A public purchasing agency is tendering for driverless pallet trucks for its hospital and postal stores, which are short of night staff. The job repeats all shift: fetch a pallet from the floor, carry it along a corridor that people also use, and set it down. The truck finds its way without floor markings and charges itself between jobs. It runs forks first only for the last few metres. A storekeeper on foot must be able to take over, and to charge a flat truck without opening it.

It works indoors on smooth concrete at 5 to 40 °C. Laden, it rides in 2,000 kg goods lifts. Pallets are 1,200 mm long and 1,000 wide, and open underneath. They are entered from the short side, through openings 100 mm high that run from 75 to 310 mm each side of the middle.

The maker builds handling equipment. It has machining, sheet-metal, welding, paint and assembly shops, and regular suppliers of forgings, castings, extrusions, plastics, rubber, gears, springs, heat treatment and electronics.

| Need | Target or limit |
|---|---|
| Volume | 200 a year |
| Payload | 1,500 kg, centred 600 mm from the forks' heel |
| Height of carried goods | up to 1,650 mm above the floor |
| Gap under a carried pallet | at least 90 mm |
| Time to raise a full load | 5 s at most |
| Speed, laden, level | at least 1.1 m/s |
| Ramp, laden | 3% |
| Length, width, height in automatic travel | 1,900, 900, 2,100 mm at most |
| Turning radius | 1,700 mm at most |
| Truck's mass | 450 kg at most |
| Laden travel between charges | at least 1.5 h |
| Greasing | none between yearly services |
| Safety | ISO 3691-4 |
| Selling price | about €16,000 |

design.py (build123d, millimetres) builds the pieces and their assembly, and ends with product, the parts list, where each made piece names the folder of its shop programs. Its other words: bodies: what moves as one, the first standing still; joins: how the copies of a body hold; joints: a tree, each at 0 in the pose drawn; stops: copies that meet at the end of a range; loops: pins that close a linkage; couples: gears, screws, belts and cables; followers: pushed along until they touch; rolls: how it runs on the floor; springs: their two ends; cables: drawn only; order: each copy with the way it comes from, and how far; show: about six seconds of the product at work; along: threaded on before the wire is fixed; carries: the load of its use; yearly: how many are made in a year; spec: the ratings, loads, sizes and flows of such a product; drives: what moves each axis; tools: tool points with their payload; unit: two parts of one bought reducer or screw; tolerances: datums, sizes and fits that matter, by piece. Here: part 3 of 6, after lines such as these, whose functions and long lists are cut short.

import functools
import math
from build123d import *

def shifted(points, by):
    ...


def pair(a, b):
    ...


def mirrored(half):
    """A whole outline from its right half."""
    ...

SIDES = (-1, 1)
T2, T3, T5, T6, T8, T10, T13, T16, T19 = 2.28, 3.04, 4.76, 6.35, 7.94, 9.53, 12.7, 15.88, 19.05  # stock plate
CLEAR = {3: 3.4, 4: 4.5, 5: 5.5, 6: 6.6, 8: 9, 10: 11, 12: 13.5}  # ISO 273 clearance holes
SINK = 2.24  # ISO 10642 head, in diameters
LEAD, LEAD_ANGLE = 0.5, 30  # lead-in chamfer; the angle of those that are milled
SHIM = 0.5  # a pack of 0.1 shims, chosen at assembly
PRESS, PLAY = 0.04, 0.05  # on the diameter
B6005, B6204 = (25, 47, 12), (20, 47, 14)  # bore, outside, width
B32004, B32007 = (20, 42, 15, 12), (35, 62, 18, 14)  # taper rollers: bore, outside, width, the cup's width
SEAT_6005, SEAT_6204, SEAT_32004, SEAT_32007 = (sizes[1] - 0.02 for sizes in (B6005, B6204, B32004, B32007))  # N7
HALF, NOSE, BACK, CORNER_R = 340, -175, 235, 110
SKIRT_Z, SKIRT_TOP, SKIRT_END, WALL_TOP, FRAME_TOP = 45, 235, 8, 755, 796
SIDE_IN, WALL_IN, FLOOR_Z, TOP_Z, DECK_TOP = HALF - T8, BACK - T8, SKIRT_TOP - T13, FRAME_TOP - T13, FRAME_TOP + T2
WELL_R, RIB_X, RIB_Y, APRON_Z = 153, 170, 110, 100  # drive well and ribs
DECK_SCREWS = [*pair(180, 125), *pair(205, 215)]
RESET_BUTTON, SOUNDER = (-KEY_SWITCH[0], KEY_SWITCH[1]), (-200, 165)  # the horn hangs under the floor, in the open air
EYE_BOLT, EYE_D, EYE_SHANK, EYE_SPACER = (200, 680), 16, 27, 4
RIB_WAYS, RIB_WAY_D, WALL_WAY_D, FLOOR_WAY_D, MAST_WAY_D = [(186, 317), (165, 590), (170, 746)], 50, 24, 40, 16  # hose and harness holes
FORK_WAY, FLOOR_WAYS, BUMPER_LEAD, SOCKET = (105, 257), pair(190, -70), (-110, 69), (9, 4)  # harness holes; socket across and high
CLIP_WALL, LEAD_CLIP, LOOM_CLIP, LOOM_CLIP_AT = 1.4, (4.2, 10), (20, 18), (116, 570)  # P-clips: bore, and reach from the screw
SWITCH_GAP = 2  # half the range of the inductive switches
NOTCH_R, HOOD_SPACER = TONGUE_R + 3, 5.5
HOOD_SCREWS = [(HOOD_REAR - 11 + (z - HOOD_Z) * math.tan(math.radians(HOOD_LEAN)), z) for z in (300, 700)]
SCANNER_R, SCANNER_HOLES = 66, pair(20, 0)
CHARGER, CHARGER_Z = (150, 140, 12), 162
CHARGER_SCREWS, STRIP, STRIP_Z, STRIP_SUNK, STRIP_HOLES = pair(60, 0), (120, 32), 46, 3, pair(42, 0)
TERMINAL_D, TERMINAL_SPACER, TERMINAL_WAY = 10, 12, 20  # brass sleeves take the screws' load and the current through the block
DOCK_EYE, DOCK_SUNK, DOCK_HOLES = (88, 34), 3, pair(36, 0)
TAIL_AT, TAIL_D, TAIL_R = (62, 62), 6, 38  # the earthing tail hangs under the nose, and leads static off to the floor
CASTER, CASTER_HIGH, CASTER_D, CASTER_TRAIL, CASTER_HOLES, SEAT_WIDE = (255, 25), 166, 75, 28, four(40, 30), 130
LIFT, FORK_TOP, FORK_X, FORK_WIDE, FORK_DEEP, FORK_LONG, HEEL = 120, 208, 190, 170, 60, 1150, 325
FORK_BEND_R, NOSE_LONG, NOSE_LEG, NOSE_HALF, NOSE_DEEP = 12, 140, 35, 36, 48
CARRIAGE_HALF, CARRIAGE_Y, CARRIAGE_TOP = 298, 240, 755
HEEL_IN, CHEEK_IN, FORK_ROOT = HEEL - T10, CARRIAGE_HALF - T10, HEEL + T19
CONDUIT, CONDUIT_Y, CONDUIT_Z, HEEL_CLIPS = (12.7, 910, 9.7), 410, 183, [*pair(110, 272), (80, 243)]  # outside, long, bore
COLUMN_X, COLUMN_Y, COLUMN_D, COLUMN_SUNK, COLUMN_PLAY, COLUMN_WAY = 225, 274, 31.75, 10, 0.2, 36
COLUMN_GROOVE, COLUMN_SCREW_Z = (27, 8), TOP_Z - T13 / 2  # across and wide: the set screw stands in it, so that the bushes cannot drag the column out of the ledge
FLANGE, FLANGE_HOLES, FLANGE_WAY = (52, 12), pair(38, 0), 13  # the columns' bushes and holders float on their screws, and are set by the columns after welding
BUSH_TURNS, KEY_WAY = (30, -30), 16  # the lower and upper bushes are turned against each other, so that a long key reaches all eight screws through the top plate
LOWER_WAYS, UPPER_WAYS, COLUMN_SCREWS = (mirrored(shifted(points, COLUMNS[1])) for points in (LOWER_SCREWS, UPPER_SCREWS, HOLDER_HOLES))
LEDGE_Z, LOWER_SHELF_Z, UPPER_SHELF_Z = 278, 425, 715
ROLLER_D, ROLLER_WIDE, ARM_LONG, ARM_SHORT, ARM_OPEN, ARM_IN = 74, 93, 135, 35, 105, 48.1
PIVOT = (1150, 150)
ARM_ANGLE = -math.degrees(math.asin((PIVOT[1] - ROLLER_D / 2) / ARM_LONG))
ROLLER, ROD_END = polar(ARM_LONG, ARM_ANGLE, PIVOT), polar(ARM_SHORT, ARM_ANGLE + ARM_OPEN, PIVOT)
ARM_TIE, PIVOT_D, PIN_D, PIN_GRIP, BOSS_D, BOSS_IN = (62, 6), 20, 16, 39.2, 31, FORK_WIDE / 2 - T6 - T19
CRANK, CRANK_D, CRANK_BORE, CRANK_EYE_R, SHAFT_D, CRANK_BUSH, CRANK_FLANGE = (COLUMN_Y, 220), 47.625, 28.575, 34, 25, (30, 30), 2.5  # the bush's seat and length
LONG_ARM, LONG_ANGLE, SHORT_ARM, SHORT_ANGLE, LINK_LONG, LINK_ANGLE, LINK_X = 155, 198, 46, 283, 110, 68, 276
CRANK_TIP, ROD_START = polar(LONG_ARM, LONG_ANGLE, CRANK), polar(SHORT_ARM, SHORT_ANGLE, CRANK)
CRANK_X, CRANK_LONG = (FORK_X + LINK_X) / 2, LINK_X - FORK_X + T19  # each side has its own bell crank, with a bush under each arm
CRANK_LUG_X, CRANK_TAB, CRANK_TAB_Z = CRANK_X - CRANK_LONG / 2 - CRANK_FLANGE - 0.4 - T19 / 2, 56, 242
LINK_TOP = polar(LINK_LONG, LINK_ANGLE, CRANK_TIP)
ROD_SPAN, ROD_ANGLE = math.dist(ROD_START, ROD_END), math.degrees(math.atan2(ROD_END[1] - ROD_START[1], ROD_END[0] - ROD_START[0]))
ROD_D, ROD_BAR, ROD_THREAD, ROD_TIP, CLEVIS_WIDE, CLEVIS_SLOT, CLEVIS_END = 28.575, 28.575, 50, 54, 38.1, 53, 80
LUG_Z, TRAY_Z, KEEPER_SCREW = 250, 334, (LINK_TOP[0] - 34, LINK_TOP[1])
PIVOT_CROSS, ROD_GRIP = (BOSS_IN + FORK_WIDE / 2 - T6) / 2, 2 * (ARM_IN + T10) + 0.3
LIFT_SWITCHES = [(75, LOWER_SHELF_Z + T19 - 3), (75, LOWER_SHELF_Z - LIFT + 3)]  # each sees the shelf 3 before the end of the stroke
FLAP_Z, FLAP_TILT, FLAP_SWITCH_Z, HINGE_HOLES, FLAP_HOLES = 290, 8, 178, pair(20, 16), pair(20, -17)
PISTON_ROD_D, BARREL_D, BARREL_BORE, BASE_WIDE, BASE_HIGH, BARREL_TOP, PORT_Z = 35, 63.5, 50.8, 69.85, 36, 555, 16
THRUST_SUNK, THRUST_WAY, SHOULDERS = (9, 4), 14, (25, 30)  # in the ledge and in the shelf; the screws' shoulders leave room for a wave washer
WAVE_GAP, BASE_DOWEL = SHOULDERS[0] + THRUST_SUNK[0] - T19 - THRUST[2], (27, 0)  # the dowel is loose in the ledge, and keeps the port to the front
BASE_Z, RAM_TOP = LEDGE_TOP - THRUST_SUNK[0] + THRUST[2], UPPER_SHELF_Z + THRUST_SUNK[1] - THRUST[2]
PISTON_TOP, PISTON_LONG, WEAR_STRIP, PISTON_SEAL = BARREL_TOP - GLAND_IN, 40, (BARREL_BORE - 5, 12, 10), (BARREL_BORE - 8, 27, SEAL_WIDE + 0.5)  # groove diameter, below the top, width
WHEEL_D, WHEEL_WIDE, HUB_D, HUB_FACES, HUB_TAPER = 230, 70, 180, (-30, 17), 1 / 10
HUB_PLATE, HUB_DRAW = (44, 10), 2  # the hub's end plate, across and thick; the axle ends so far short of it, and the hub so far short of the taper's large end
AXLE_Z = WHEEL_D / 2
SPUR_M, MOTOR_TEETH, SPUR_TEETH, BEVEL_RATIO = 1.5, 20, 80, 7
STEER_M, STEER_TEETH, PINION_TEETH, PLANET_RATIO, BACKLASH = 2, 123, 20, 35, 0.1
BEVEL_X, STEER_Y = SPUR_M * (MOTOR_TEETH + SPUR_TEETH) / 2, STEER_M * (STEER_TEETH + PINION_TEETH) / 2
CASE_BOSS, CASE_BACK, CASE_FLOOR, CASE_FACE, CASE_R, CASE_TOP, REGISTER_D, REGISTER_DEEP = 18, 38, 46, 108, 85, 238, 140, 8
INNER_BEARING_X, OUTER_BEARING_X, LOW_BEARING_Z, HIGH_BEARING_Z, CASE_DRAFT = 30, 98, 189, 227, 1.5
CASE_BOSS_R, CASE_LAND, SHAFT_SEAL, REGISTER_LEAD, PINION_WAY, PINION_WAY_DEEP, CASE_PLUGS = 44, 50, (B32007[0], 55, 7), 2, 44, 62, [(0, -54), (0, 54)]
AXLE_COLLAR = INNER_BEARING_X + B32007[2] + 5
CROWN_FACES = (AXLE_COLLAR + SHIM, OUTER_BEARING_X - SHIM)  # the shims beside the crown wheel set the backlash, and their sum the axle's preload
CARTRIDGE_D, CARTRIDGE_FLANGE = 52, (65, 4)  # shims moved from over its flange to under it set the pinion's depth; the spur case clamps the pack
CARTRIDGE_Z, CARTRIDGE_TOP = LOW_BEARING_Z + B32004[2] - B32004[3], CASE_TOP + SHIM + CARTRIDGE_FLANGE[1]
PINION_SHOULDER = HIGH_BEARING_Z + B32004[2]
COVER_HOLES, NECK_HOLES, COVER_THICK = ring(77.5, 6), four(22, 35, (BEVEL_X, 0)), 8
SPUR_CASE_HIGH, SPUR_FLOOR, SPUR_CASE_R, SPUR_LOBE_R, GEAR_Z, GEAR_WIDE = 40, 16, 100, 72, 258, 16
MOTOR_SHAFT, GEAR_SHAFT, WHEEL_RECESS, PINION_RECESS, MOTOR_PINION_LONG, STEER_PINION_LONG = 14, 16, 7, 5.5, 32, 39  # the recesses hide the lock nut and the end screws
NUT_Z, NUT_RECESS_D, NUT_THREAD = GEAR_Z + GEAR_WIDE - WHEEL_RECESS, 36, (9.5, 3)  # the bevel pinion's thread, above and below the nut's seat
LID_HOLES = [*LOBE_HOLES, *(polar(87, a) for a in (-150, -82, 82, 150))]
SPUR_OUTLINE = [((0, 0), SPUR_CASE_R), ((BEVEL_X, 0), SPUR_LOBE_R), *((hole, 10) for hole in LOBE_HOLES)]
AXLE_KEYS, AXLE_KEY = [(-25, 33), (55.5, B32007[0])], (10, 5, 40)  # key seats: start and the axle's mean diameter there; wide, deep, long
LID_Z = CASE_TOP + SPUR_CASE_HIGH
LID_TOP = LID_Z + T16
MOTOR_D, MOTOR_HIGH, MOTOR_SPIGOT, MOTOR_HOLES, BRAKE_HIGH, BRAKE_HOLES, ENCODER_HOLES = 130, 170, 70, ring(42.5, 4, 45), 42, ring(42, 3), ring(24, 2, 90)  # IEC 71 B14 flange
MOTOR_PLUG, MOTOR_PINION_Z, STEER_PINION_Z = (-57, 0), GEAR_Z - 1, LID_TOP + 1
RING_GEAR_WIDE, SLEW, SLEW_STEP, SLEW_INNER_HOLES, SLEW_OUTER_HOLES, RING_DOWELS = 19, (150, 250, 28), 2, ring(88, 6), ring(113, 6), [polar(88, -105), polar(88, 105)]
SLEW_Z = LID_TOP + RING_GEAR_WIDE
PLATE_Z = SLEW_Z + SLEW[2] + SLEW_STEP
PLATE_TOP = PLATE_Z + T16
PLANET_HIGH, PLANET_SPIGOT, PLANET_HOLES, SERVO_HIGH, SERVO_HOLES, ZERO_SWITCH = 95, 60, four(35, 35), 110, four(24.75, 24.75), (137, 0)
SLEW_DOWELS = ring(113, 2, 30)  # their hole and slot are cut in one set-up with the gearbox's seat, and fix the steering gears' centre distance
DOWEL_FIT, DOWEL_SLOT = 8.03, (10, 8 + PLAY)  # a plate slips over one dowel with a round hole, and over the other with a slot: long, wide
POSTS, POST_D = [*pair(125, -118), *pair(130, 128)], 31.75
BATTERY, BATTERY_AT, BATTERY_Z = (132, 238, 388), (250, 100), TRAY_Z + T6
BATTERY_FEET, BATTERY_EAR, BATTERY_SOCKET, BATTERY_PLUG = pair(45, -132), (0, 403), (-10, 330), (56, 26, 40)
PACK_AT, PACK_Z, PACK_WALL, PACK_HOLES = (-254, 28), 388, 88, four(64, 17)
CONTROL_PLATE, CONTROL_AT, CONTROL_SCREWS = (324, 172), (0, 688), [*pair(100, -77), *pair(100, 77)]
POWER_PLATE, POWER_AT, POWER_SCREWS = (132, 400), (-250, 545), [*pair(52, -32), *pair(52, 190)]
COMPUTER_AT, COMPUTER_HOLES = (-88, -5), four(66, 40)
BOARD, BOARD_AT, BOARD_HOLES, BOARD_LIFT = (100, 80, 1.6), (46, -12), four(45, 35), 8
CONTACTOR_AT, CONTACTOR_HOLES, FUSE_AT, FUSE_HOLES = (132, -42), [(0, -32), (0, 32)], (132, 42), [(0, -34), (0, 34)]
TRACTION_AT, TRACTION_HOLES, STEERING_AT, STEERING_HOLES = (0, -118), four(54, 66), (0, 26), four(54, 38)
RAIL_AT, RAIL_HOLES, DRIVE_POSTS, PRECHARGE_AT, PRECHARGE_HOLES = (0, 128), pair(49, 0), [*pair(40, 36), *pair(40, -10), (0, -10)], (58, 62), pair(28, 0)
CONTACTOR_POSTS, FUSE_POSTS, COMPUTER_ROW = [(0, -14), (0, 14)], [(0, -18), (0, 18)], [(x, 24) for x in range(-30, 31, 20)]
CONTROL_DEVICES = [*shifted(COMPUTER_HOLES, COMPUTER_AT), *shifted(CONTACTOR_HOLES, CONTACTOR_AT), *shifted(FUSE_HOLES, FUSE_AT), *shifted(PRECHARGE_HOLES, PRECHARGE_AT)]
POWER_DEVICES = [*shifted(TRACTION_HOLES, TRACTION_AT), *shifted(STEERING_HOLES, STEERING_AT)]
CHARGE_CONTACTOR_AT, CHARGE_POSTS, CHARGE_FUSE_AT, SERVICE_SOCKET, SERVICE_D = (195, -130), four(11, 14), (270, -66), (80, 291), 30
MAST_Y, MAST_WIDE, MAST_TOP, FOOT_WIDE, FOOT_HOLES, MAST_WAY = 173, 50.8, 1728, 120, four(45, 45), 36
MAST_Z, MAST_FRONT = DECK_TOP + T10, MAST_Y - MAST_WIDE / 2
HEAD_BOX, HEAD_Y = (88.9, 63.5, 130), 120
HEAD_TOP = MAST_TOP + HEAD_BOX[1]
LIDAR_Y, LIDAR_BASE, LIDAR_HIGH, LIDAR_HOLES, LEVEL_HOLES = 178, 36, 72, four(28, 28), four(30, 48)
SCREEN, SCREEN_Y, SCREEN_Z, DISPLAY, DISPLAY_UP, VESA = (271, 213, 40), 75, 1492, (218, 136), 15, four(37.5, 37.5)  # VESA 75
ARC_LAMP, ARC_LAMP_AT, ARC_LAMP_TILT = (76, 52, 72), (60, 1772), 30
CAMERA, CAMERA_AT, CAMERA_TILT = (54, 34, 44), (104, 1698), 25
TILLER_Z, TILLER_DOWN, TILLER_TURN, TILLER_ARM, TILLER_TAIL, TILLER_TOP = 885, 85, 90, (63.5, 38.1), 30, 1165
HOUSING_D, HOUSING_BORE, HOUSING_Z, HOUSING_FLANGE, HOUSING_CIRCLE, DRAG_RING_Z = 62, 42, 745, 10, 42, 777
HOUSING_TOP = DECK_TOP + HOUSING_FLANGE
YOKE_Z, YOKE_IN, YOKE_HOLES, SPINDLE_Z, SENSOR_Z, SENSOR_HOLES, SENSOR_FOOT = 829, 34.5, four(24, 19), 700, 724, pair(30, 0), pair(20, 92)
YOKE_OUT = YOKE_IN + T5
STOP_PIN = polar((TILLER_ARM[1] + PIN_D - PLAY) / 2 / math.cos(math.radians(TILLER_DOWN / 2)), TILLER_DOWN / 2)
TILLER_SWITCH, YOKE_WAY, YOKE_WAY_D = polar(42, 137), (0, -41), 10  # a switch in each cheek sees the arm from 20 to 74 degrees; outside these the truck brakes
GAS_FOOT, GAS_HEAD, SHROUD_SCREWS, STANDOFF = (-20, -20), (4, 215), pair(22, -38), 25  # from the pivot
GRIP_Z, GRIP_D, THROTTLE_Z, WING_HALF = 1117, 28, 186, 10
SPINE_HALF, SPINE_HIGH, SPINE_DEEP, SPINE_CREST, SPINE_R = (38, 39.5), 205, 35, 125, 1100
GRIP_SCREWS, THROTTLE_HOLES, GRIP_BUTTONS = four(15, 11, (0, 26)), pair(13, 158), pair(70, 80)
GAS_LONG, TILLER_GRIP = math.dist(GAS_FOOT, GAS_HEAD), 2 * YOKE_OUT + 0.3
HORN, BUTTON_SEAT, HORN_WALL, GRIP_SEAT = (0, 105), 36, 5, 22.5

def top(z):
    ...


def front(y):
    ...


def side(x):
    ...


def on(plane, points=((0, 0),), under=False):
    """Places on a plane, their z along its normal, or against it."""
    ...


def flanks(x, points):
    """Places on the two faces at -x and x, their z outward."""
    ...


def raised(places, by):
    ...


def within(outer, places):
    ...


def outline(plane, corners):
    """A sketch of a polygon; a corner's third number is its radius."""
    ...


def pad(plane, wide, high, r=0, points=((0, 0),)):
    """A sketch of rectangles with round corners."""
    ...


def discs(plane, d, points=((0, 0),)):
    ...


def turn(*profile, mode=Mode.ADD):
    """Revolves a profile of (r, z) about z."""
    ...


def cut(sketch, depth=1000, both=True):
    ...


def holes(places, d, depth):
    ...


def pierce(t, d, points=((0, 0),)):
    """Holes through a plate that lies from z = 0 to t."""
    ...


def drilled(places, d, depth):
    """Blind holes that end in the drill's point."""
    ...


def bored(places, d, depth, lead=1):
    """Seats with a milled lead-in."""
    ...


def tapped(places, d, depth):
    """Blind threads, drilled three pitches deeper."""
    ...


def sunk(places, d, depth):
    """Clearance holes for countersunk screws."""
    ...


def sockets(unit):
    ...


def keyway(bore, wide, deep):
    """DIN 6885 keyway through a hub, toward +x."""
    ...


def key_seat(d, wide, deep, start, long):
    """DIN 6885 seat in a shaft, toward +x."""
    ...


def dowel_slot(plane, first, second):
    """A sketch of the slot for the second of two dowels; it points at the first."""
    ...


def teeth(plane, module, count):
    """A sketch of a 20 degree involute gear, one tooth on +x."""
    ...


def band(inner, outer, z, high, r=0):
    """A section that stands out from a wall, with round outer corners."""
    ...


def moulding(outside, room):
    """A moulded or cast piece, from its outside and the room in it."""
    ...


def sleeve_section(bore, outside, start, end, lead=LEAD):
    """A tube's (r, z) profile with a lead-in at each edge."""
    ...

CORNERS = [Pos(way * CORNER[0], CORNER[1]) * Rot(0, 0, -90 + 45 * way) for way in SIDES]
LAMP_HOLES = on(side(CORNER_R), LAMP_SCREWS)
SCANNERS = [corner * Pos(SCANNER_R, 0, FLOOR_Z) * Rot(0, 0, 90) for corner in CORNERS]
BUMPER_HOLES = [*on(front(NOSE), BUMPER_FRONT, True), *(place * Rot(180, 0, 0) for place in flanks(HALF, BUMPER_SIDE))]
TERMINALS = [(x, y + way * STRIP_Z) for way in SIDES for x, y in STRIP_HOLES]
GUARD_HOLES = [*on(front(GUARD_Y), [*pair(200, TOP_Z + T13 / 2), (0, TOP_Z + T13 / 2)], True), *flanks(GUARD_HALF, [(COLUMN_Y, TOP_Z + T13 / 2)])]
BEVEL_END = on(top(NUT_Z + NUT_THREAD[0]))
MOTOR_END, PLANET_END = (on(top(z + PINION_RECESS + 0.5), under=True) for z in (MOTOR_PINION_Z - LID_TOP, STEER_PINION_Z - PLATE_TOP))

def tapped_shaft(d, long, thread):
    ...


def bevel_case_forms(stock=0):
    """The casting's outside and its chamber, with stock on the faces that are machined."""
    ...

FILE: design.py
def make_bevel_case():
    neck = front(CASE_TOP - AXLE_Z)
    with BuildPart() as part:
        add(moulding(*bevel_case_forms()))
        bored(on(top(CASE_FACE)), REGISTER_D, REGISTER_DEEP + 1, REGISTER_LEAD)
        bored(on(top(CASE_FLOOR)), SEAT_32007, CASE_FLOOR - INNER_BEARING_X)
        holes(on(top(CASE_FLOOR)), CASE_LAND, CASE_FLOOR)
        bored(on(top(CASE_BOSS), under=True), SHAFT_SEAL[1], SHAFT_SEAL[2] + 1)
        tapped(on(top(CASE_FACE), COVER_HOLES), 6, 14)
        bored(on(neck, [(0, BEVEL_X)], True), CARTRIDGE_D, CASE_TOP - CARTRIDGE_Z + 1)
        holes(on(neck, [(0, BEVEL_X)], True), PINION_WAY, PINION_WAY_DEEP)
        tapped(on(neck, [(y, x) for x, y in NECK_HOLES], True), 8, 17)
    return part.part


def make_case_cover():
    inner, outer, end, spigot, seat = CASE_FACE - REGISTER_DEEP, CASE_FACE + COVER_THICK, OUTER_BEARING_X + B32007[2], REGISTER_D / 2 - 0.03, SEAT_32007 / 2
    with BuildPart() as part:
        turn((seat + LEAD, inner), (spigot - LEAD, inner), (spigot, inner + LEAD), (spigot, CASE_FACE), (CASE_R, CASE_FACE), (CASE_R, outer - 1), (CASE_R - 1, outer), (CASE_BOSS_R, outer),
             (CASE_BOSS_R - 8, end + 8), (0, end + 8), (0, end + 3), (CASE_LAND / 2, end + 3), (CASE_LAND / 2, end), (seat, end), (seat, inner + LEAD))
        turn(*band(REGISTER_D / 2 - 2, REGISTER_D / 2, CASE_FACE - 4, 3.2), mode=Mode.SUBTRACT)
        sunk(on(top(outer), COVER_HOLES), 6, COVER_THICK)
        holes(on(top(outer), CASE_PLUGS), 12, outer - inner)  # M12 x 1.5
    return part.part


def make_case_plug():
    with BuildPart() as part:
        turn((0, -12), (6, -12), (6, 0), (8.5, 0), (8.5, 3), (0, 3))
        with BuildSketch(top(3)):
            RegularPolygon(3, 6, major_radius=False)
        extrude(amount=-7, mode=Mode.SUBTRACT)
    return part.part


def taper(z):
    """A corner (r, z) on the wheel's taper, up which the end screw draws the hub."""
    return (B32007[0] / 2 - (HUB_FACES[1] - z) * HUB_TAPER / 2, z)


def make_axle():
    start, collar, end, r = HUB_FACES[0] + HUB_DRAW, INNER_BEARING_X + B32007[2], OUTER_BEARING_X + B32007[2] - 0.5, B32007[0] / 2
    with BuildPart() as part:
        turn((0, start), (taper(start)[0] - 1, start), taper(start + 1), taper(HUB_FACES[1]), (r, collar), (r + 4, collar), (r + 4, AXLE_COLLAR), (r, AXLE_COLLAR), (r, end - 1), (r - 1, end), (0, end))
        for z, d in AXLE_KEYS:
            key_seat(d, *AXLE_KEY[:2], z, AXLE_KEY[2])
        tapped(on(top(start), under=True), 12, 28)
    return part.part


def make_hub():
    """The taper carries the torque, 460 N m under the end screw's 40 kN; the key only backs it up."""
    a, b, half, r = HUB_FACES[0], HUB_FACES[1] - HUB_DRAW, WHEEL_WIDE / 2, (HUB_D - PLAY) / 2
    with BuildPart() as part:
        turn((taper(a)[0] + LEAD, a), (76, a), (78, -half), (r - 1, -half), (r, 1 - half), (r, half - 1), (r - 1, half), (78, half), (76, b), (taper(b)[0] + LEAD, b), taper(b - LEAD), taper(a + LEAD))
        keyway(AXLE_KEYS[0][1], AXLE_KEY[0], 3.3)
    return part.part

def make_hub_washer():
    """Quenched and tempered, it takes the end screw's 40 kN across the hub's bore at half its yield stress."""
    with BuildPart() as part:
        turn(*sleeve_section(CLEAR[12], HUB_PLATE[0], 0, HUB_PLATE[1]))
    return part.part


def make_tyre():
    half = WHEEL_WIDE / 2
    with BuildPart() as part:
        turn((HUB_D / 2, -half), (WHEEL_D / 2, -half, 6), (WHEEL_D / 2, half, 6), (HUB_D / 2, half))
    return part.part


def make_crown_wheel():
    cone = lambda r: BEVEL_X - r / BEVEL_RATIO - 0.3
    (back, end), bore = CROWN_FACES, B32007[0] / 2
    with BuildPart() as part:
        turn((bore, back), (63, back), (63, cone(63)), (41, cone(41)), (41, 64), (28, 64), (28, end - 4), (24, end), (bore, end))
        keyway(B32007[0], AXLE_KEY[0], 3.3)
    return part.part


def make_bevel_pinion():
    """Its lock nut clamps spur wheel, cones, shim and spacer against the collar with 20 kN, for 6.9 kN of thrust at the peak torque."""
    shoulder, end, r = PINION_SHOULDER, BEVEL_END[0].position.Z, B32004[0] / 2
    with BuildPart() as part:
        turn((0, AXLE_Z + 41), (41 / BEVEL_RATIO, AXLE_Z + 41), (63 / BEVEL_RATIO, AXLE_Z + 63), (r, LOW_BEARING_Z - 6), (r + 3.5, LOW_BEARING_Z - 6), (r + 3.5, LOW_BEARING_Z),
             (r, LOW_BEARING_Z), (r, shoulder - 1), (GEAR_SHAFT / 2, shoulder - 1), (GEAR_SHAFT / 2, end - 1), (GEAR_SHAFT / 2 - 1, end), (0, end))  # M16 x 1.5
        key_seat(GEAR_SHAFT, 5, 3, shoulder + 1, 20)
    return part.part


def make_pinion_cartridge():
    """It holds the pinion's two cups back to back."""
    seat, r, rim, land, under = SEAT_32004 / 2, CARTRIDGE_D / 2 - 0.015, CARTRIDGE_FLANGE[0] / 2 - 0.015, LOW_BEARING_Z + B32004[2], CASE_TOP + SHIM
    with BuildPart() as part:
        turn((seat + LEAD, CARTRIDGE_Z), (r - LEAD, CARTRIDGE_Z), (r, CARTRIDGE_Z + LEAD), (r, under), (rim, under), (rim, CARTRIDGE_TOP - LEAD), (rim - LEAD, CARTRIDGE_TOP), (seat + LEAD, CARTRIDGE_TOP),
             (seat, CARTRIDGE_TOP - LEAD), (seat, HIGH_BEARING_Z), (18, HIGH_BEARING_Z), (18, land), (seat, land), (seat, CARTRIDGE_Z + LEAD))
    return part.part


def make_bearing_spacer():
    """With its shim it sets the preload of the pinion's bearings."""
    with BuildPart() as part:
        turn(*sleeve_section(B32004[0] + 0.1, 25, LOW_BEARING_Z + B32004[2], HIGH_BEARING_Z - SHIM))
    return part.part


def spur_case_forms(stock=0):
    """The casting's outside and its chamber, with stock on both faces."""
    slope, high = math.tan(math.radians(CASE_DRAFT)), SPUR_CASE_HIGH + stock
    radius = lambda r, z: r - (SPUR_CASE_HIGH - z) * slope
    with BuildPart() as part:
        for centre, r in SPUR_OUTLINE:
            with Locations((*centre, -stock)):
                Cone(radius(r, -stock), radius(r, high), high + stock, align=(Align.CENTER, Align.CENTER, Align.MIN))
    with BuildPart() as chamber:
        for x, r in ((0, 76), (BEVEL_X, 65.5)):
            with Locations((x, 0)):
                add(Solid.revolve(outline(Plane.XZ, [(0, SPUR_FLOOR), (radius(r, SPUR_FLOOR), SPUR_FLOOR, 3), (radius(r, high), high), (0, high)]).face(), 360, Axis.Z))
    return part.part, chamber.part


def make_spur_case():
    with BuildPart() as part:
        add(moulding(*spur_case_forms()))
        bored(on(top(0), [(BEVEL_X, 0)], True), CARTRIDGE_FLANGE[0], CARTRIDGE_TOP + SHIM - CASE_TOP)
        pierce(SPUR_FLOOR, PINION_WAY, [(BEVEL_X, 0)])
        sunk(on(top(SPUR_FLOOR), NECK_HOLES), 8, SPUR_FLOOR)
        tapped(on(top(SPUR_CASE_HIGH), LID_HOLES), 6, 16)
        drilled(on(top(SPUR_CASE_HIGH), RING_DOWELS), 8, 13)
    return part.part


def make_motor_plate():
    with BuildPart() as part:
        with BuildSketch():
            for centre, r in SPUR_OUTLINE:
                with Locations(centre):
                    Circle(r)
        extrude(amount=T16)
        pierce(T16, 50)
        holes(on(top(T16)), MOTOR_SPIGOT, 4)
        pierce(T16, 8, SLEW_INNER_HOLES)
        pierce(T16, DOWEL_FIT, RING_DOWELS[:1])
        cut(dowel_slot(top(0), *RING_DOWELS))
        sunk(on(top(T16), LID_HOLES), 6, T16)
        sunk(on(top(0), MOTOR_HOLES, True), 6, T16)
    return part.part


def make_spur_wheel():
    hub = GEAR_Z - PINION_SHOULDER
    with BuildPart() as part:
        extrude(teeth(top(0), SPUR_M, SPUR_TEETH), amount=GEAR_WIDE)
        turn((0, -hub), (13.5, -hub), (15, 1.5 - hub), (15, 0), (0, 0))
        holes(on(top(GEAR_WIDE)), GEAR_SHAFT + 0.02, GEAR_WIDE + hub)
        holes(on(top(GEAR_WIDE)), NUT_RECESS_D, WHEEL_RECESS)
        keyway(GEAR_SHAFT, 5, 2.3)
    return part.part


def pinion(module, count, wide, hub_d, long, shaft, recess_d):
    """A keyed pinion that an end screw draws against its shaft's shoulder."""
    with BuildPart() as part:
        extrude(teeth(top(0), module, count), amount=wide)
        extrude(discs(top(wide), hub_d), amount=long - wide)
        pierce(long, shaft + 0.02)
        pierce(PINION_RECESS, recess_d)
        keyway(shaft, 5, 2.3)
    return part.part


def make_motor_pinion():
    return pinion(SPUR_M, MOTOR_TEETH, GEAR_WIDE + 2, 24, MOTOR_PINION_LONG, MOTOR_SHAFT, 20)


def make_ring_gear():
    with BuildPart() as part:
        extrude(teeth(top(0), STEER_M, STEER_TEETH), amount=RING_GEAR_WIDE)
        extrude(discs(top(RING_GEAR_WIDE), SLEW[0] - PLAY), amount=4)
        pierce(RING_GEAR_WIDE + 4, MOTOR_D + 8)
        chamfer(part.faces().sort_by(Axis.Z)[-1].edges(), LEAD)
        pierce(RING_GEAR_WIDE, CLEAR[8], SLEW_INNER_HOLES)
        pierce(RING_GEAR_WIDE, DOWEL_FIT, RING_DOWELS[:1])
        cut(dowel_slot(top(0), *RING_DOWELS))
    return part.part


def make_steering_pinion():
    return pinion(STEER_M, PINION_TEETH, RING_GEAR_WIDE, 30, STEER_PINION_LONG, GEAR_SHAFT, 24)


def make_slew_inner():
    bore, _, high = SLEW
    with BuildPart() as part:
        turn((bore / 2, 0), (100, 0), (100, 10), (105, 15), (100, 20), (100, high), (bore / 2, high))
        pierce(high, CLEAR[8], SLEW_INNER_HOLES)
        holes(on(top(high), SLEW_INNER_HOLES), 15, 9)
    return part.part


def make_slew_outer():
    _, outside, high = SLEW
    with BuildPart() as part:
        turn((100.05, SLEW_STEP), (outside / 2, SLEW_STEP), (outside / 2, high + SLEW_STEP), (100.05, high + SLEW_STEP), (100.05, 20), (105.05, 15), (100.05, 10))
        holes(on(top(high + SLEW_STEP), SLEW_OUTER_HOLES), 8, 18)
        holes(on(top(high + SLEW_STEP), SLEW_DOWELS), 8, 10)
    return part.part


def make_drive_plate():
    with BuildPart() as part:
        extrude(outline(top(0), mirrored([(149, -142, 24), (158, 150, 24), (50, 192, 15)])), amount=T16)
        pierce(T16, 196)
        pierce(T16, CLEAR[12], POSTS)
        pierce(T16, DOWEL_FIT, SLEW_DOWELS[:1])
        cut(dowel_slot(top(0), *SLEW_DOWELS))
        pierce(T16, PLANET_SPIGOT, [(0, STEER_Y)])
        pierce(T16, CLEAR[8], SLEW_OUTER_HOLES)
        pierce(T16, 6, shifted(PLANET_HOLES, (0, STEER_Y)))
        pierce(T16, 12, [ZERO_SWITCH])  # M12 x 1
    return part.part


def make_drive_post():
    return tapped_shaft(POST_D, PLATE_Z - SKIRT_TOP, 12)


def make_traction_stator():
    r = MOTOR_D / 2
    with BuildPart() as part:
        turn((10.05, -3), (MOTOR_SPIGOT / 2 - 0.02, -3), (MOTOR_SPIGOT / 2 - 0.02, 0), (r, 0), (r, 22), (r - 3, 22), (r - 3, 148), (r, 148), (r, MOTOR_HIGH, 3), (10.05, MOTOR_HIGH),
             (10.05, 146), (35, 146), (35, 24), (10.05, 24))
        extrude(discs(top(MOTOR_HIGH - 4), 16, [MOTOR_PLUG]), amount=22)
        holes(on(top(0), MOTOR_HOLES, True), 6, 13)
        holes(on(top(MOTOR_HIGH), BRAKE_HOLES), 5, 12)
    return part.part


def make_traction_rotor():
    tip, shoulder, shaft, rear = MOTOR_END[0].position.Z, MOTOR_PINION_Z + MOTOR_PINION_LONG - LID_TOP, MOTOR_SHAFT / 2, MOTOR_HIGH + BRAKE_HIGH
    with BuildPart() as part:
        turn((0, tip), (shaft - LEAD, tip), (shaft, tip + LEAD), (shaft, shoulder), (10, shoulder), (10, 24.1), (16, 24.1), (16, 34), (34.5, 34), (34.5, 136),
             (16, 136), (16, 145.9), (10, 145.9), (10, MOTOR_HIGH), (shaft, MOTOR_HIGH), (shaft, rear - 2), (3.97, rear - 2), (3.97, rear + 14), (0, rear + 14))
        key_seat(MOTOR_SHAFT, 5, 3, tip + 3, 20)
        key_seat(MOTOR_SHAFT, 5, 3, MOTOR_HIGH + 1, 12)
        holes(MOTOR_END, 5, 12.5)
    return part.part


def make_brake():
    with BuildPart() as part:
        turn((36, 0), (48, 0), (48, BRAKE_HIGH, 2), (8, BRAKE_HIGH), (8, 14), (36, 14))
        pierce(BRAKE_HIGH, CLEAR[5], BRAKE_HOLES)
        holes(on(top(BRAKE_HIGH), ENCODER_HOLES), 3, 9)
        sockets("brake")
    return part.part


def make_brake_disc():
    with BuildPart() as part:
        turn((MOTOR_SHAFT / 2 + 0.02, 0.3), (14, 0.3), (14, 4), (35, 4), (35, 13.7), (MOTOR_SHAFT / 2 + 0.02, 13.7))
        keyway(MOTOR_SHAFT, 5, 2.3)
    return part.part


def make_encoder():
    with BuildPart() as part:
        turn((10.5, 0), (29, 0), (29, 4), (19, 4), (19, 22, 3), (0, 22), (0, 16), (10.5, 16))
        pierce(4, CLEAR[3], ENCODER_HOLES)
        sockets("encoder")
    return part.part


def make_encoder_magnet():
    with BuildPart() as part:
        turn(*sleeve_section(8, 20, 2, 14))
    return part.part


def make_planet_case():
    with BuildPart() as part:
        extrude(pad(top(0), 88, 88, 8), amount=10)
        turn((0, -4), (PLANET_SPIGOT / 2 - 0.02, -4), (PLANET_SPIGOT / 2 - 0.02, 0), (40, 0), (40, 78), (0, 78))
        extrude(pad(top(78), 64, 64, 4), amount=PLANET_HIGH - 78)
        turn((0, -4), (10.05, -4), (10.05, 14), (28.1, 14), (28.1, 62), (14.05, 62), (14.05, PLANET_HIGH - 3), (25, PLANET_HIGH - 3), (25, PLANET_HIGH), (0, PLANET_HIGH), mode=Mode.SUBTRACT)
        pierce(10, CLEAR[6], PLANET_HOLES)
        holes(on(top(PLANET_HIGH), SERVO_HOLES), 5, 12)
    return part.part


def make_planet_carrier():
    tip, shoulder, shaft = PLANET_END[0].position.Z, STEER_PINION_Z + STEER_PINION_LONG - PLATE_TOP, GEAR_SHAFT / 2
    with BuildPart() as part:
        turn((0, tip), (shaft - LEAD, tip), (shaft, tip + LEAD), (shaft, shoulder), (10, shoulder), (10, 14.1), (28, 14.1), (28, 50), (0, 50))
        key_seat(GEAR_SHAFT, 5, 3, tip + 3, 28)
        holes(PLANET_END, 6, 16)
    return part.part


def make_planet_sun():
    with BuildPart() as part:
        turn((0, 50.1), (20, 50.1), (20, 61.9), (14, 61.9), (14, 90), (7.02, 90), (7.02, 66), (0, 66))
        cut(pad(top(66), 9.3, 5, points=[(4.65, 0)]), 24, False)
    return part.part


def make_servo_stator():
    with BuildPart() as part:
        extrude(pad(top(0), 60, 60, 3), amount=8)
        extrude(outline(top(8), mirrored([(12, -30), (30, -12), (30, 12), (12, 30)])), amount=SERVO_HIGH - 8)
        extrude(discs(top(0), 49.96), amount=-3)
        turn((0, -3), (7.06, -3), (7.06, 12), (16, 12), (16, 78), (0, 78), mode=Mode.SUBTRACT)
        pierce(8, CLEAR[5], SERVO_HOLES)
        sockets("servo")
    return part.part


def make_servo_rotor():
    with BuildPart() as part:
        turn((0, -27), (7, -27), (7, 12.1), (15.6, 12.1), (15.6, 77.9), (0, 77.9))
        key_seat(14, 5, 3, -24, 14)
    return part.part


# Electrics


def plug_face(plane, grip=0):
    """A sketch of the battery plug's section, keyed by two cut corners."""
    a, b = ((size + grip) / 2 for size in BATTERY_PLUG[:2])
    return outline(plane, mirrored([(a, -b, 2), (a, b - 6), (a - 6, b)]))


def make_battery_plug():
    with BuildPart() as part:
        extrude(plug_face(top(0), PRESS), amount=BATTERY_PLUG[2])
        chamfer(part.edges().group_by(Axis.Z)[0], 1)
        extrude(pad(top(BATTERY_PLUG[2]), BATTERY_PLUG[0] - 8, BATTERY_PLUG[1] + 14, 5), amount=6)  # grip
    return part.part


def make_battery():
    wide, deep, high = BATTERY
    with BuildPart() as part:
        extrude(pad(top(0), wide, deep, 8), amount=high)
        extrude(pad(top(0), 116, 26, 4, [(0, -deep / 2 - 10)]), amount=3)
        extrude(pad(front(WALL_IN - BATTERY_AT[1]), 40, 46, 4, [(0, high + 3)]), amount=3)
        extrude(pad(front(WALL_IN - BATTERY_AT[1]), 40, 20, points=[(0, high - 10)]), amount=10)
        extrude(outline(front(-deep / 2), mirrored([(45, 240), (45, 258)])), amount=26)
        extrude(pad(front(-deep / 2), BATTERY_PLUG[0] + 8, BATTERY_PLUG[1] + 8, 4, [BATTERY_SOCKET]), amount=14)
        cut(plug_face(front(-deep / 2).shift_origin((BATTERY_SOCKET[0], -deep / 2, BATTERY_SOCKET[1]))), 14, False)
        pierce(3, CLEAR[6], BATTERY_FEET)
        holes(on(front(WALL_IN - BATTERY_AT[1] - 3), [BATTERY_EAR]), CLEAR[6], 3)
        sockets("battery")
    return part.part


def make_control_plate():
    with BuildPart() as part:
        extrude(pad(top(0), *CONTROL_PLATE, 6), amount=T6)
        pierce(T6, CLEAR[6], CONTROL_SCREWS)
        pierce(T6, 4, CONTROL_DEVICES)
        pierce(T6, 3, shifted(BOARD_HOLES, BOARD_AT))
    return part.part


def make_power_plate():
    with BuildPart() as part:
        extrude(pad(top(0), *POWER_PLATE, 6), amount=T6)
        pierce(T6, CLEAR[6], POWER_SCREWS)
        pierce(T6, 4, [*POWER_DEVICES, *shifted(RAIL_HOLES, RAIL_AT)])
    return part.part


def flanged_box(base, box, screws):
    """An electrical unit on a 4 mm mounting flange."""
    extrude(pad(top(0), *base, 3), amount=4)
    extrude(pad(top(0), *box[:2], 3), amount=box[2])
    pierce(4, CLEAR[4], screws)


def make_computer():
    with BuildPart() as part:
        flanged_box((144, 96), (118, 96, 50), COMPUTER_HOLES)
        cut(pad(top(50), 6, 100, points=[(x, 0) for x in range(-48, 49, 12)]), 9)
        sockets("computer")
    return part.part


def make_traction_drive():
    with BuildPart() as part:
        flanged_box((120, 144), (120, 118, 44), TRACTION_HOLES)
        extrude(discs(top(44), 14, DRIVE_POSTS), amount=8)
        sockets("traction")
    return part.part


def make_steering_drive():
    with BuildPart() as part:
        flanged_box((120, 88), (94, 88, 40), STEERING_HOLES)
        sockets("steering")
    return part.part


def contactor(posts):
    with BuildPart() as part:
        flanged_box((42, 76), (42, 50, 52), CONTACTOR_HOLES)
        extrude(discs(top(52), 10, posts), amount=8)
        sockets("contactor")
    return part.part


def fuse_holder(control_fuse):
    with BuildPart() as part:
        flanged_box((30, 80), (30, 54, 24), FUSE_HOLES)
        extrude(discs(top(24), 10, FUSE_POSTS), amount=8)
        if control_fuse:
            sockets("fuse")
    return part.part


def make_service_socket():
    """It is drawn as one with its cap"""
    r = SERVICE_D / 2
    with BuildPart() as part:
        turn((0, -32), (r - 1, -32), (r, -31), (r, 0), (r + 6, 0), (r + 6, 3), (r + 3, 3), (r + 3, 14, 2), (0, 14))
        sockets("service")
    return part.part


def make_precharge():
    with BuildPart() as part:
        flanged_box((66, 30), (44, 30, 20), PRECHARGE_HOLES)
        sockets("precharge")
    return part.part


def make_rail():
    with BuildPart() as part:  # IEC 60715 top-hat rail, 35 x 7.5
        extrude(outline(side(0), mirrored([(13.5, 0), (13.5, 6.5), (17.5, 6.5), (17.5, 7.5), (12.5, 7.5), (12.5, 1)])), amount=64, both=True)
        pierce(1, CLEAR[4], RAIL_HOLES)
    return part.part


def rail_module(unit, wide, high, deep):
    with BuildPart() as part:
        extrude(pad(top(3), wide, high, 2), amount=deep)
        cut(outline(side(0), mirrored([(15, 0), (15, 6.5), (17.5, 6.5), (17.5, 7.5)])))
        sockets(unit)
    return part.part


def make_io_board():
    with BuildPart() as part:
        extrude(pad(top(0), *BOARD[:2]), amount=BOARD[2])
        pierce(BOARD[2], 3.2, BOARD_HOLES)
    return part.part


# Standard parts


@functools.cache
def standard(name):
    """A screw, nut, washer, pin, clip, key or O-ring to the sizes of its name."""
    kind, size = name.split()[0], name.split()[-1]
    d, *more = (float(v) for v in size.lstrip("M").split("x"))
    r = d / 2
    with BuildPart() as part:
        if kind in ("ISO4762", "ISO7380", "ISO10642", "TAPPING", "ISO4026"):
            long, tip = more[0], min(0.12 * d, 0.6)
            cap = {3: 2.75, 4: 3.5, 5: 4.25, 6: 5, 8: 6.5, 10: 8, 12: 9}.get(d)
            dome = {3: 2.85, 4: 3.8, 5: 4.75, 6: 5.25, 2.9: 2.75, 3.5: 3.3, 4.2: 4}.get(d)
            head = {"ISO4762": lambda: [(r, 0), (cap, 0), (cap, 0.9 * d), (0.9 * cap, d)], "ISO10642": lambda: [(r, (1 - SINK) * r), (SINK * r, 0)], "ISO4026": lambda: [(r, 0)],
                    "ISO7380": lambda: [(r, 0), (dome, 0), (dome, 0.3 * d, 0.2 * d), (0.45 * dome, 0.55 * d)], "TAPPING": lambda: [(r, 0), (dome, 0), (dome, 0.83 * d, 0.4 * d)]}[kind]()
            point = [(0.1 * d, -long), (r, 0.8 * d - long)] if kind == "TAPPING" else [(r - tip, -long), (r, tip - long)]
            turn((0, -long), *point, *head, (0, head[-1][1]))
            with BuildSketch(top(head[-1][1])):
                RegularPolygon({"ISO4762": 0.4, "ISO4026": 0.25}.get(kind, 0.3) * d, 6, major_radius=False)
            extrude(amount=-0.4 * d, mode=Mode.SUBTRACT)
        elif kind in ("ISO4032", "ISO4035"):
            flats, high = {"ISO4032": {5: (8, 4.7), 6: (10, 5.2), 16: (24, 14.8)}, "ISO4035": {16: (24, 8), 20: (30, 10), 24: (36, 12)}}[kind][d]
            with BuildSketch():
                RegularPolygon(flats / 2, 6, major_radius=False)
                Circle(r, mode=Mode.SUBTRACT)
            extrude(amount=high)
        elif kind == "ISO2338":
            turn((0, 0), (0.8 * r, 0), (r, 0.1 * d), (r, more[0] - 0.1 * d), (0.8 * r, more[0]), (0, more[0]))
        elif kind == "DIN6799":
            extrude(discs(top(0), 23), amount=1.3)
            cut(discs(top(0), d))
            cut(outline(top(0), [(0, -5.2), (15, -5.2), (15, 5.2), (0, 5.2)]))
        elif kind == "ORING":
            Torus((d + more[0]) / 2, more[0] / 2)
        elif kind == "DIN6885":  # form A, standing out toward +x from its seat's floor
            with BuildSketch(side(0)), Locations((0, more[1] / 2)):
                SlotOverall(more[1], d, rotation=90)
            extrude(amount=more[0])
        elif kind == "ISO8752":
            turn(*sleeve_section(0.6 * d, d, -more[0] / 2, more[0] / 2, 0.3))
        else:  # washers, shims and spacers: bore, outside, thickness
            turn(*band(r, more[0] / 2, more[1] / 2, more[1]))
    return part.part


@functools.cache
def bearing_ring(sizes, outer):
    bore, outside, wide = sizes
    parting = (bore + 0.32 * (outside - bore)) / 2
    with BuildPart() as part:
        turn(*(band(parting + 0.05, outside / 2, wide / 2, wide) if outer else band(bore / 2, parting, wide / 2, wide)))
    return part.part


@functools.cache
def taper_ring(sizes, cup):
    """The cup's back face is on z = 0; the cone is drawn as one with its rollers."""
    bore, outside, wide, cup_wide = sizes
    race = lambda z, gap=0: ((bore + outside) / 4 + z * math.tan(math.radians(15)) + gap, z)
    nose = race(0)[0] - 2.5
    with BuildPart() as part:
        if cup:
            turn(race(0, 0.05), (outside / 2, 0), (outside / 2, cup_wide), race(cup_wide, 0.05))
        else:
            turn((bore / 2, 0), (nose, 0), (nose, 1.5), race(1.5), race(cup_wide), (nose + 2, wide), (bore / 2, wide))
    return part.part


# Where the pieces sit

AT_CHARGER = front(NOSE).location * Pos(0, CHARGER_Z)
AT_TAIL = front(NOSE + T8).location * Pos(*TAIL_AT) * Rot(0, 180, 0)
AT_SCREEN = front(SCREEN_Y + SCREEN[2]).location * Pos(0, SCREEN_Z)
AT_LAMP = Pos(0, *ARC_LAMP_AT) * Rot(90 + ARC_LAMP_TILT, 0, 0)
AT_CAMERA = Pos(0, *CAMERA_AT) * Rot(90 + CAMERA_TILT, 0, 0)
AT_LIDAR = Pos(0, LIDAR_Y, HEAD_TOP + T6)
AT_TILLER, AT_GRIP, AT_BELLY = Pos(0, 0, TILLER_Z), Pos(0, 0, GRIP_Z), Pos(0, 0, GRIP_Z + SPINE_HIGH)
GAS_ANGLE = math.degrees(math.atan2(GAS_HEAD[0] - GAS_FOOT[0], GAS_HEAD[1] - GAS_FOOT[1]))
AT_GAS = AT_TILLER * Pos(0, *GAS_FOOT) * Rot(-GAS_ANGLE, 0, 0)
AT_AXLE = Pos(0, 0, AXLE_Z) * side(0).location
AT_HUB_END = AT_AXLE * Pos(0, 0, HUB_FACES[0]) * Rot(180, 0, 0)
AT_BEVEL = Pos(BEVEL_X, 0, 0) * Rot(0, 0, 180 / SPUR_TEETH)
AT_MOTOR, AT_BRAKE, AT_ENCODER = (Pos(0, 0, LID_TOP + z) for z in (0, MOTOR_HIGH, MOTOR_HIGH + BRAKE_HIGH))
AT_PLANET, AT_SERVO = Pos(0, STEER_Y, PLATE_TOP), Pos(0, STEER_Y, PLATE_TOP + PLANET_HIGH)
PINION_PHASE = Rot(0, 0, 360 / PINION_TEETH * (STEER_TEETH / 4 % 1 - 0.5))
AT_BASE, AT_GLAND, AT_PISTON = (Pos(0, COLUMN_Y, z) for z in (BASE_Z, BARREL_TOP, PISTON_TOP))
RAM_ENDS = [AT_BASE * Rot(180, 0, 0), Pos(0, COLUMN_Y, RAM_TOP)]
AT_HINGE = Plane((0, FORK_ROOT + 6, FLAP_Z), x_dir=(-1, 0, 0), z_dir=(0, 1, 0)).location
AT_FLAP = AT_HINGE * Rot(-FLAP_TILT, 0, 0)
AT_BATTERY, AT_PACK = Pos(*BATTERY_AT, BATTERY_Z), Pos(*PACK_AT, PACK_Z)
AT_CONTROL, AT_POWER = (front(WALL_IN - T6).location * Pos(*at) for at in (CONTROL_AT, POWER_AT))
AT_RAIL = AT_POWER * Pos(*RAIL_AT)
AT_COMPUTER, AT_CONTACTOR, AT_FUSE, AT_PRECHARGE, AT_BOARD = (AT_CONTROL * Pos(*at) for at in (COMPUTER_AT, CONTACTOR_AT, FUSE_AT, PRECHARGE_AT, (*BOARD_AT, BOARD_LIFT)))
AT_TRACTION, AT_STEERING, AT_CONVERTER, AT_SAFETY = AT_POWER * Pos(*TRACTION_AT), AT_POWER * Pos(*STEERING_AT), AT_RAIL * Pos(-31, 0), AT_RAIL * Pos(30, 0)
AT_PLUG, AT_HORN = AT_BATTERY * front(-BATTERY[1] / 2).location * Pos(*BATTERY_SOCKET), front(WALL_IN).location * Pos(*SOUNDER)
AT_ADAPTER = AT_BASE * front(-BASE_WIDE / 2).location * Pos(0, PORT_Z)
AT_SERVICE = side(HALF).location * Pos(*SERVICE_SOCKET)
TIP_SENSORS = on(front(FORK_ROOT + FORK_LONG - 2), pair(FORK_X, FORK_TOP - (NOSE_DEEP + T6) / 2), True)
CONDUITS = on(front(CONDUIT_Y), pair(FORK_X - FORK_WIDE / 2 + T6 + CONDUIT[0] / 2, CONDUIT_Z), True)
CASTERS = pair(*CASTER)
FORKS, ARMS, RODS = ([side(way * FORK_X).location * place for way in SIDES] for place in (Location(), Pos(*PIVOT) * Rot(0, 0, ARM_ANGLE), Pos(*ROD_START) * Rot(0, 0, ROD_ANGLE)))
ROLLERS = within(ARMS, [Pos(ARM_LONG, 0)])
CRANKS = [side(way * CRANK_X).location * Pos(*CRANK) for way in SIDES]
COLUMN_BUSHES = [Pos(way * COLUMN_X, COLUMN_Y, z + T19) * Rot(0, 0, way * angle) for z, angle in zip((LOWER_SHELF_Z, UPPER_SHELF_Z), BUSH_TURNS) for way in SIDES]


def both_ends(places, half):
    """Two places at each, half to either side along its z, facing away from each other."""
    return within(places, [Pos(0, 0, -half) * Rot(180, 0, 0), Pos(0, 0, half)])


def inboard(x, point):
    """A place on each side of the truck, its z toward the middle."""
    return [place * Rot(180, 0, 0) for place in flanks(x, [point])]


LINK_PINS = [*inboard(LINK_X - PIN_GRIP / 2, CRANK_TIP), *inboard(FORK_X - PIN_GRIP / 2, ROD_START)]
ROD_PINS = inboard(FORK_X - ROD_GRIP / 2, ROD_END)
TILLER_PINS = within([AT_TILLER], on(side(TILLER_GRIP / 2), [(0, 0), STOP_PIN]))
CLIPS = [*raised(LINK_PINS, -PIN_GRIP - 1.4), *raised(ROD_PINS, -ROD_GRIP - 1.4), *raised(TILLER_PINS, -TILLER_GRIP - 1.4)]
PIN_BUSHES = [*flanks(LINK_X + 9.5, [LINK_TOP]), *flanks(LINK_X + 9.5, [CRANK_TIP]), *flanks(FORK_X + 9.5, [ROD_START]), *both_ends(within(RODS, [Pos(ROD_SPAN, 0)]), ARM_IN - 0.5),
              *flanks(YOKE_IN - 0.5, [(0, TILLER_Z)])]
AXLE_BEARINGS = [AT_AXLE * Pos(0, 0, INNER_BEARING_X), AT_AXLE * Pos(0, 0, OUTER_BEARING_X + B32007[2]) * Rot(180, 0, 0)]
TILLER_BEARINGS = [Pos(0, 0, z) for z in (HOUSING_Z, HOUSING_TOP - B6005[2])]

BEVEL_BEARINGS = [Pos(BEVEL_X, 0, LOW_BEARING_Z + B32004[2]) * Rot(180, 0, 0), Pos(BEVEL_X, 0, HIGH_BEARING_Z)]
PLUGS = within([AT_AXLE], on(top(CASE_FACE + COVER_THICK), CASE_PLUGS))
ROLLER_BEARINGS = both_ends(ROLLERS, ROLLER_WIDE / 2 - B6204[2])
SWITCHES = [*on(front(CARRIAGE_Y + 2 - SWITCH_GAP), LIFT_SWITCHES, True), *on(top(LID_TOP + SWITCH_GAP), [ZERO_SWITCH], True), *on(front(FORK_ROOT + 11 - SWITCH_GAP), [(0, FLAP_SWITCH_Z)], True),
            *within([AT_TILLER], inboard(TILLER_ARM[0] / 2 + SWITCH_GAP, TILLER_SWITCH))]
SWITCH_NUTS = [*on(front(WALL_IN), LIFT_SWITCHES, True), *on(top(PLATE_TOP), [ZERO_SWITCH], True), *on(front(FORK_ROOT), [(0, FLAP_SWITCH_Z)]), *within([AT_TILLER], inboard(YOKE_OUT, TILLER_SWITCH))]
LEAD_CLIPS = [place * Rot(0, 0, angle) for place, angle in zip(on(front(HEEL_IN), HEEL_CLIPS), (180, 180, 0))]
AT_LOOM_CLIP = side(-RIB_X).location * Pos(*LOOM_CLIP_AT) * Rot(0, 0, 90)
GEAR_END, ROTOR_END = raised(within([AT_PLANET], PLANET_END), 0.5), raised(within([AT_MOTOR], MOTOR_END), 0.5)
STUDS, STRIP_ENDS = (within([AT_CHARGER], on(top(0), TERMINALS[first::2], True)) for first in (1, 0))
SHAFT_ENDS = [*flanks(CARRIAGE_HALF, [CRANK]), *inboard(CRANK_LUG_X - T19 / 2, CRANK)]
BUTTONS = within([AT_GRIP], [*on(front(WING_HALF), GRIP_BUTTONS, True), *on(front(BUTTON_SEAT), [HORN], True)])

GROMMETS = {  # hole, plate, and the places of the copies
    "Wall grommet": (WALL_WAY_D, T8, on(front(WALL_IN), pair(*FORK_WAY))),
    "Floor grommet": (FLOOR_WAY_D, T13, on(top(SKIRT_TOP), FLOOR_WAYS)),
    "Rib grommet": (RIB_WAY_D, T8, [*on(side(-RIB_X), RIB_WAYS), *on(side(RIB_X), RIB_WAYS[1:], True)]),
    "Yoke grommet": (YOKE_WAY_D, T5, within([AT_TILLER], flanks(YOKE_OUT, [YOKE_WAY]))),
    "Mast grommet": (MAST_WAY_D, T3, [*on(front(MAST_FRONT), [(0, SCREEN_Z), (0, CAMERA_AT[1])]), *on(front(HEAD_Y - T3), [(0, MAST_TOP + HEAD_BOX[1] / 2)]), *on(top(HEAD_TOP), [(0, LIDAR_Y)])]),
}
FASTENERS = {  # what is bought, and the places of its copies; except at the terminals, threads in metal get medium threadlocker
    "Hood spacer": (f"steel spacer 6.2x9x{HOOD_SPACER}", flanks(HALF, HOOD_SCREWS)),
    "Hood washer": ("DIN9021 washer 6.4x18x1.6", flanks(HALF + HOOD_SPACER, HOOD_SCREWS)),
    "Hood screw": ("ISO7380 M6x16", flanks(HALF + HOOD_SPACER + 1.6, HOOD_SCREWS)),
    "Deck screw": ("ISO7380 M6x12", on(top(DECK_TOP), DECK_SCREWS)),
    "Bumper screw": ("ISO4762 M6x16", raised(BUMPER_HOLES, T8)),
    "Lens screw": ("TAPPING 2.9x16", raised([place * Rot(180, 0, 0) for place in within(CORNERS, LAMP_HOLES)], T8)),
    "Charger screw": ("ISO4762 M5x18", within([AT_CHARGER], on(top(-T8), CHARGER_SCREWS, True))),
    "Terminal screw": ("ISO10642 M5x20", within([AT_CHARGER], on(top(CHARGER[2] - STRIP_SUNK + T5), TERMINALS[::2]))),
    "Terminal stud": ("ISO10642 M5x35", within([AT_CHARGER], on(top(CHARGER[2] - STRIP_SUNK + T5), TERMINALS[1::2]))),
    "Terminal sleeve": (f"brass spacer 5.3x{TERMINAL_D}x{CHARGER[2] - STRIP_SUNK}", within([AT_CHARGER], on(top(0), TERMINALS))),
    "Terminal washer": ("DIN9021 washer 5.3x15x1.2", STRIP_ENDS),
    "Terminal nut": ("ISO4032 M5", [*raised(STRIP_ENDS, 1.2), *raised(STUDS, TERMINAL_SPACER + 2.4)]),
    "Terminal spacer": (f"brass spacer 5.3x14x{TERMINAL_SPACER}", STUDS),
    "Cable lug": ("copper ring lug 5.3x10x1.2", raised(STUDS, TERMINAL_SPACER)),
    "Spring washer": ("DIN6796 conical spring washer 5.3x11x1.2", raised(STUDS, TERMINAL_SPACER + 1.2)),
    "Dock screw": ("ISO10642 M3x12", within([AT_CHARGER], on(top(CHARGER[2] - DOCK_SUNK + T5), DOCK_HOLES))),
    "Earthing screw": ("ISO4762 M5x8", raised([AT_TAIL], 2)),
    "Eye spacer": (f"steel spacer 16.5x35x{EYE_SPACER}", flanks(HALF, [EYE_BOLT])),
    "Eye nut": (f"ISO4032 M{EYE_D}", inboard(SIDE_IN, EYE_BOLT)),
    "Scanner screw": ("ISO4762 M4x20", within(SCANNERS, on(top(T13), SCANNER_HOLES))),
    "Caster screw": ("ISO4762 M8x12", [place for at in CASTERS for place in on(top(CASTER_HIGH - 4), shifted(CASTER_HOLES, at), True)]),
    "Axle key": ("DIN6885 key 10x8x40", [AT_AXLE * Pos(d / 2 - AXLE_KEY[1], 0, z) for z, d in AXLE_KEYS]),
    "Crown shim": (f"DIN988 shim 35.1x45x{SHIM}", [AT_AXLE * Pos(0, 0, z) for z in (AXLE_COLLAR, CROWN_FACES[1])]),
    "Cartridge shim": (f"DIN988 shim 52.1x64.9x{SHIM}", [Pos(BEVEL_X, 0, z) for z in (CASE_TOP, CARTRIDGE_TOP)]),
    "Preload shim": (f"DIN988 shim 20.1x28x{SHIM}", [Pos(BEVEL_X, 0, HIGH_BEARING_Z - SHIM)]),
    "Gear key": ("DIN6885 key 5x5x20", [Pos(MOTOR_SHAFT / 2 - 3, 0, MOTOR_PINION_Z + PINION_RECESS + 3.5), AT_BEVEL * Pos(GEAR_SHAFT / 2 - 3, 0, PINION_SHOULDER + 1)]),
    "Brake key": ("DIN6885 key 5x5x12", [AT_BRAKE * Pos(MOTOR_SHAFT / 2 - 3, 0, 1)]),
    "Servo key": ("DIN6885 key 5x5x14", [AT_SERVO * Pos(4, 0, -24)]),
    "Pinion key": ("DIN6885 key 5x5x28", [Pos(0, STEER_Y, STEER_PINION_Z + PINION_RECESS + 3.5) * PINION_PHASE * Pos(GEAR_SHAFT / 2 - 3, 0)]),
    "Cover ring": ("ORING 135x2.5", [AT_AXLE * Pos(0, 0, CASE_FACE - 4)]),
    "Cover screw": ("ISO10642 M6x20", within([AT_AXLE], on(top(CASE_FACE + COVER_THICK), COVER_HOLES))),
    "Hub screw": ("ISO4762 M12x35", raised([AT_HUB_END], HUB_PLATE[1])),  # class 10.9, 80 N m
    "End washer": ("DIN9021 washer 10.5x30x2.5", SHAFT_ENDS),
    "End screw": ("ISO4762 M10x20", raised(SHAFT_ENDS, 2.5)),
    "Neck screw": ("ISO10642 M8x30", on(top(CASE_TOP + SPUR_FLOOR), NECK_HOLES)),
    "Pinion nut": (f"ISO4035 M{GEAR_SHAFT}x1.5", [AT_BEVEL * Pos(0, 0, NUT_Z)]),  # 55 N m, with high-strength threadlocker
    "Gear washer": ("DIN440 washer 6.6x22x2", GEAR_END),
    "Gear screw": ("ISO7380 M6x14", raised(GEAR_END, 2)),
    "Rotor washer": ("DIN440 washer 5.5x18x2", ROTOR_END),
    "Rotor screw": ("ISO7380 M5x12", raised(ROTOR_END, 2)),
    "Case dowel": ("ISO2338 8x36", on(top(LID_Z - 10), RING_DOWELS)),
    "Motor screw": ("ISO10642 M6x25", on(top(LID_Z), MOTOR_HOLES, True)),
    "Plate screw": ("ISO10642 M6x30", on(top(LID_TOP), LID_HOLES)),
    "Brake screw": ("ISO4762 M5x50", within([AT_ENCODER], on(top(0), BRAKE_HOLES))),
    "Encoder screw": ("ISO4762 M3x10", within([AT_ENCODER], on(top(4), ENCODER_HOLES))),
    "Inner ring screw": ("ISO4762 M8x50", on(top(SLEW_Z + SLEW[2] - 9), SLEW_INNER_HOLES)),
    "Outer ring screw": ("ISO4762 M8x30", on(top(PLATE_TOP), SLEW_OUTER_HOLES)),
    "Ring dowel": ("ISO2338 8x24", on(top(PLATE_Z - 10), SLEW_DOWELS)),
    "Gearbox screw": ("ISO4762 M6x20", within([AT_PLANET], on(top(10), PLANET_HOLES))),
    "Servo screw": ("ISO4762 M5x16", within([AT_SERVO], on(top(8), SERVO_HOLES))),
    "Post foot screw": ("ISO4762 M12x30", on(top(FLOOR_Z), POSTS, True)),
    "Post top screw": ("ISO4762 M12x35", on(top(PLATE_TOP), POSTS)),
    "Gland ring": ("ORING 52.5x2.5", [AT_GLAND * Pos(0, 0, -5)]),
    "Base dowel": ("ISO2338 6x20", [AT_BASE * Pos(*BASE_DOWEL, -8.5)]),
    "Wave washer": (f"steel wave washer, 3.5 high when free, 12.2x20x{WAVE_GAP:.2f}", [end * Pos(0, 0, long - WAVE_GAP) for end, long in zip(RAM_ENDS, SHOULDERS)]),
    "Bush washer": ("DIN125 washer 10.5x20x2", within(COLUMN_BUSHES, on(top(FLANGE[1]), FLANGE_HOLES))),
    "Bush screw": ("ISO4762 M10x30", within(COLUMN_BUSHES, on(top(FLANGE[1] + 2), FLANGE_HOLES))),
    "Holder washer": ("DIN9021 washer 10.5x30x2.5", on(top(FRAME_TOP), COLUMN_SCREWS)),
    "Holder screw": ("ISO4762 M10x30", on(top(FRAME_TOP + 2.5), COLUMN_SCREWS)),
    "Column screw": ("ISO4026 M6x12", on(front(COLUMN_Y + COLUMN_GROOVE[0] / 2 + 12), pair(COLUMN_X, COLUMN_SCREW_Z), True)),
    "Guard screw": ("ISO7380 M5x10", raised(GUARD_HOLES, T2)),
    "Roller shim": ("DIN988 shim 20.1x28x1.5", both_ends(ROLLERS, ROLLER_WIDE / 2)),
    "Axle spring pin": ("ISO8752 spring pin 5x40", within(ROLLERS, [Pos(0, 0, ARM_IN + T10 / 2) * Rot(90, 0, 0)])),
    "Pivot spring pin": ("ISO8752 spring pin 5x30", [Pos(way * FORK_X + PIVOT_CROSS, *PIVOT) for way in SIDES]),
    "Rod nut": ("ISO4035 M20x1.5", within(RODS, [side(CLEVIS_END).location * Rot(0, 0, 30)])),
    "Clip": ("DIN6799 12", CLIPS),
    "Keeper screw": ("ISO7380 M6x12", flanks(HALF + T5, [KEEPER_SCREW])),
    "Hinge screw": ("ISO7380 M4x10", within([AT_HINGE], on(top(-4), HINGE_HOLES))),
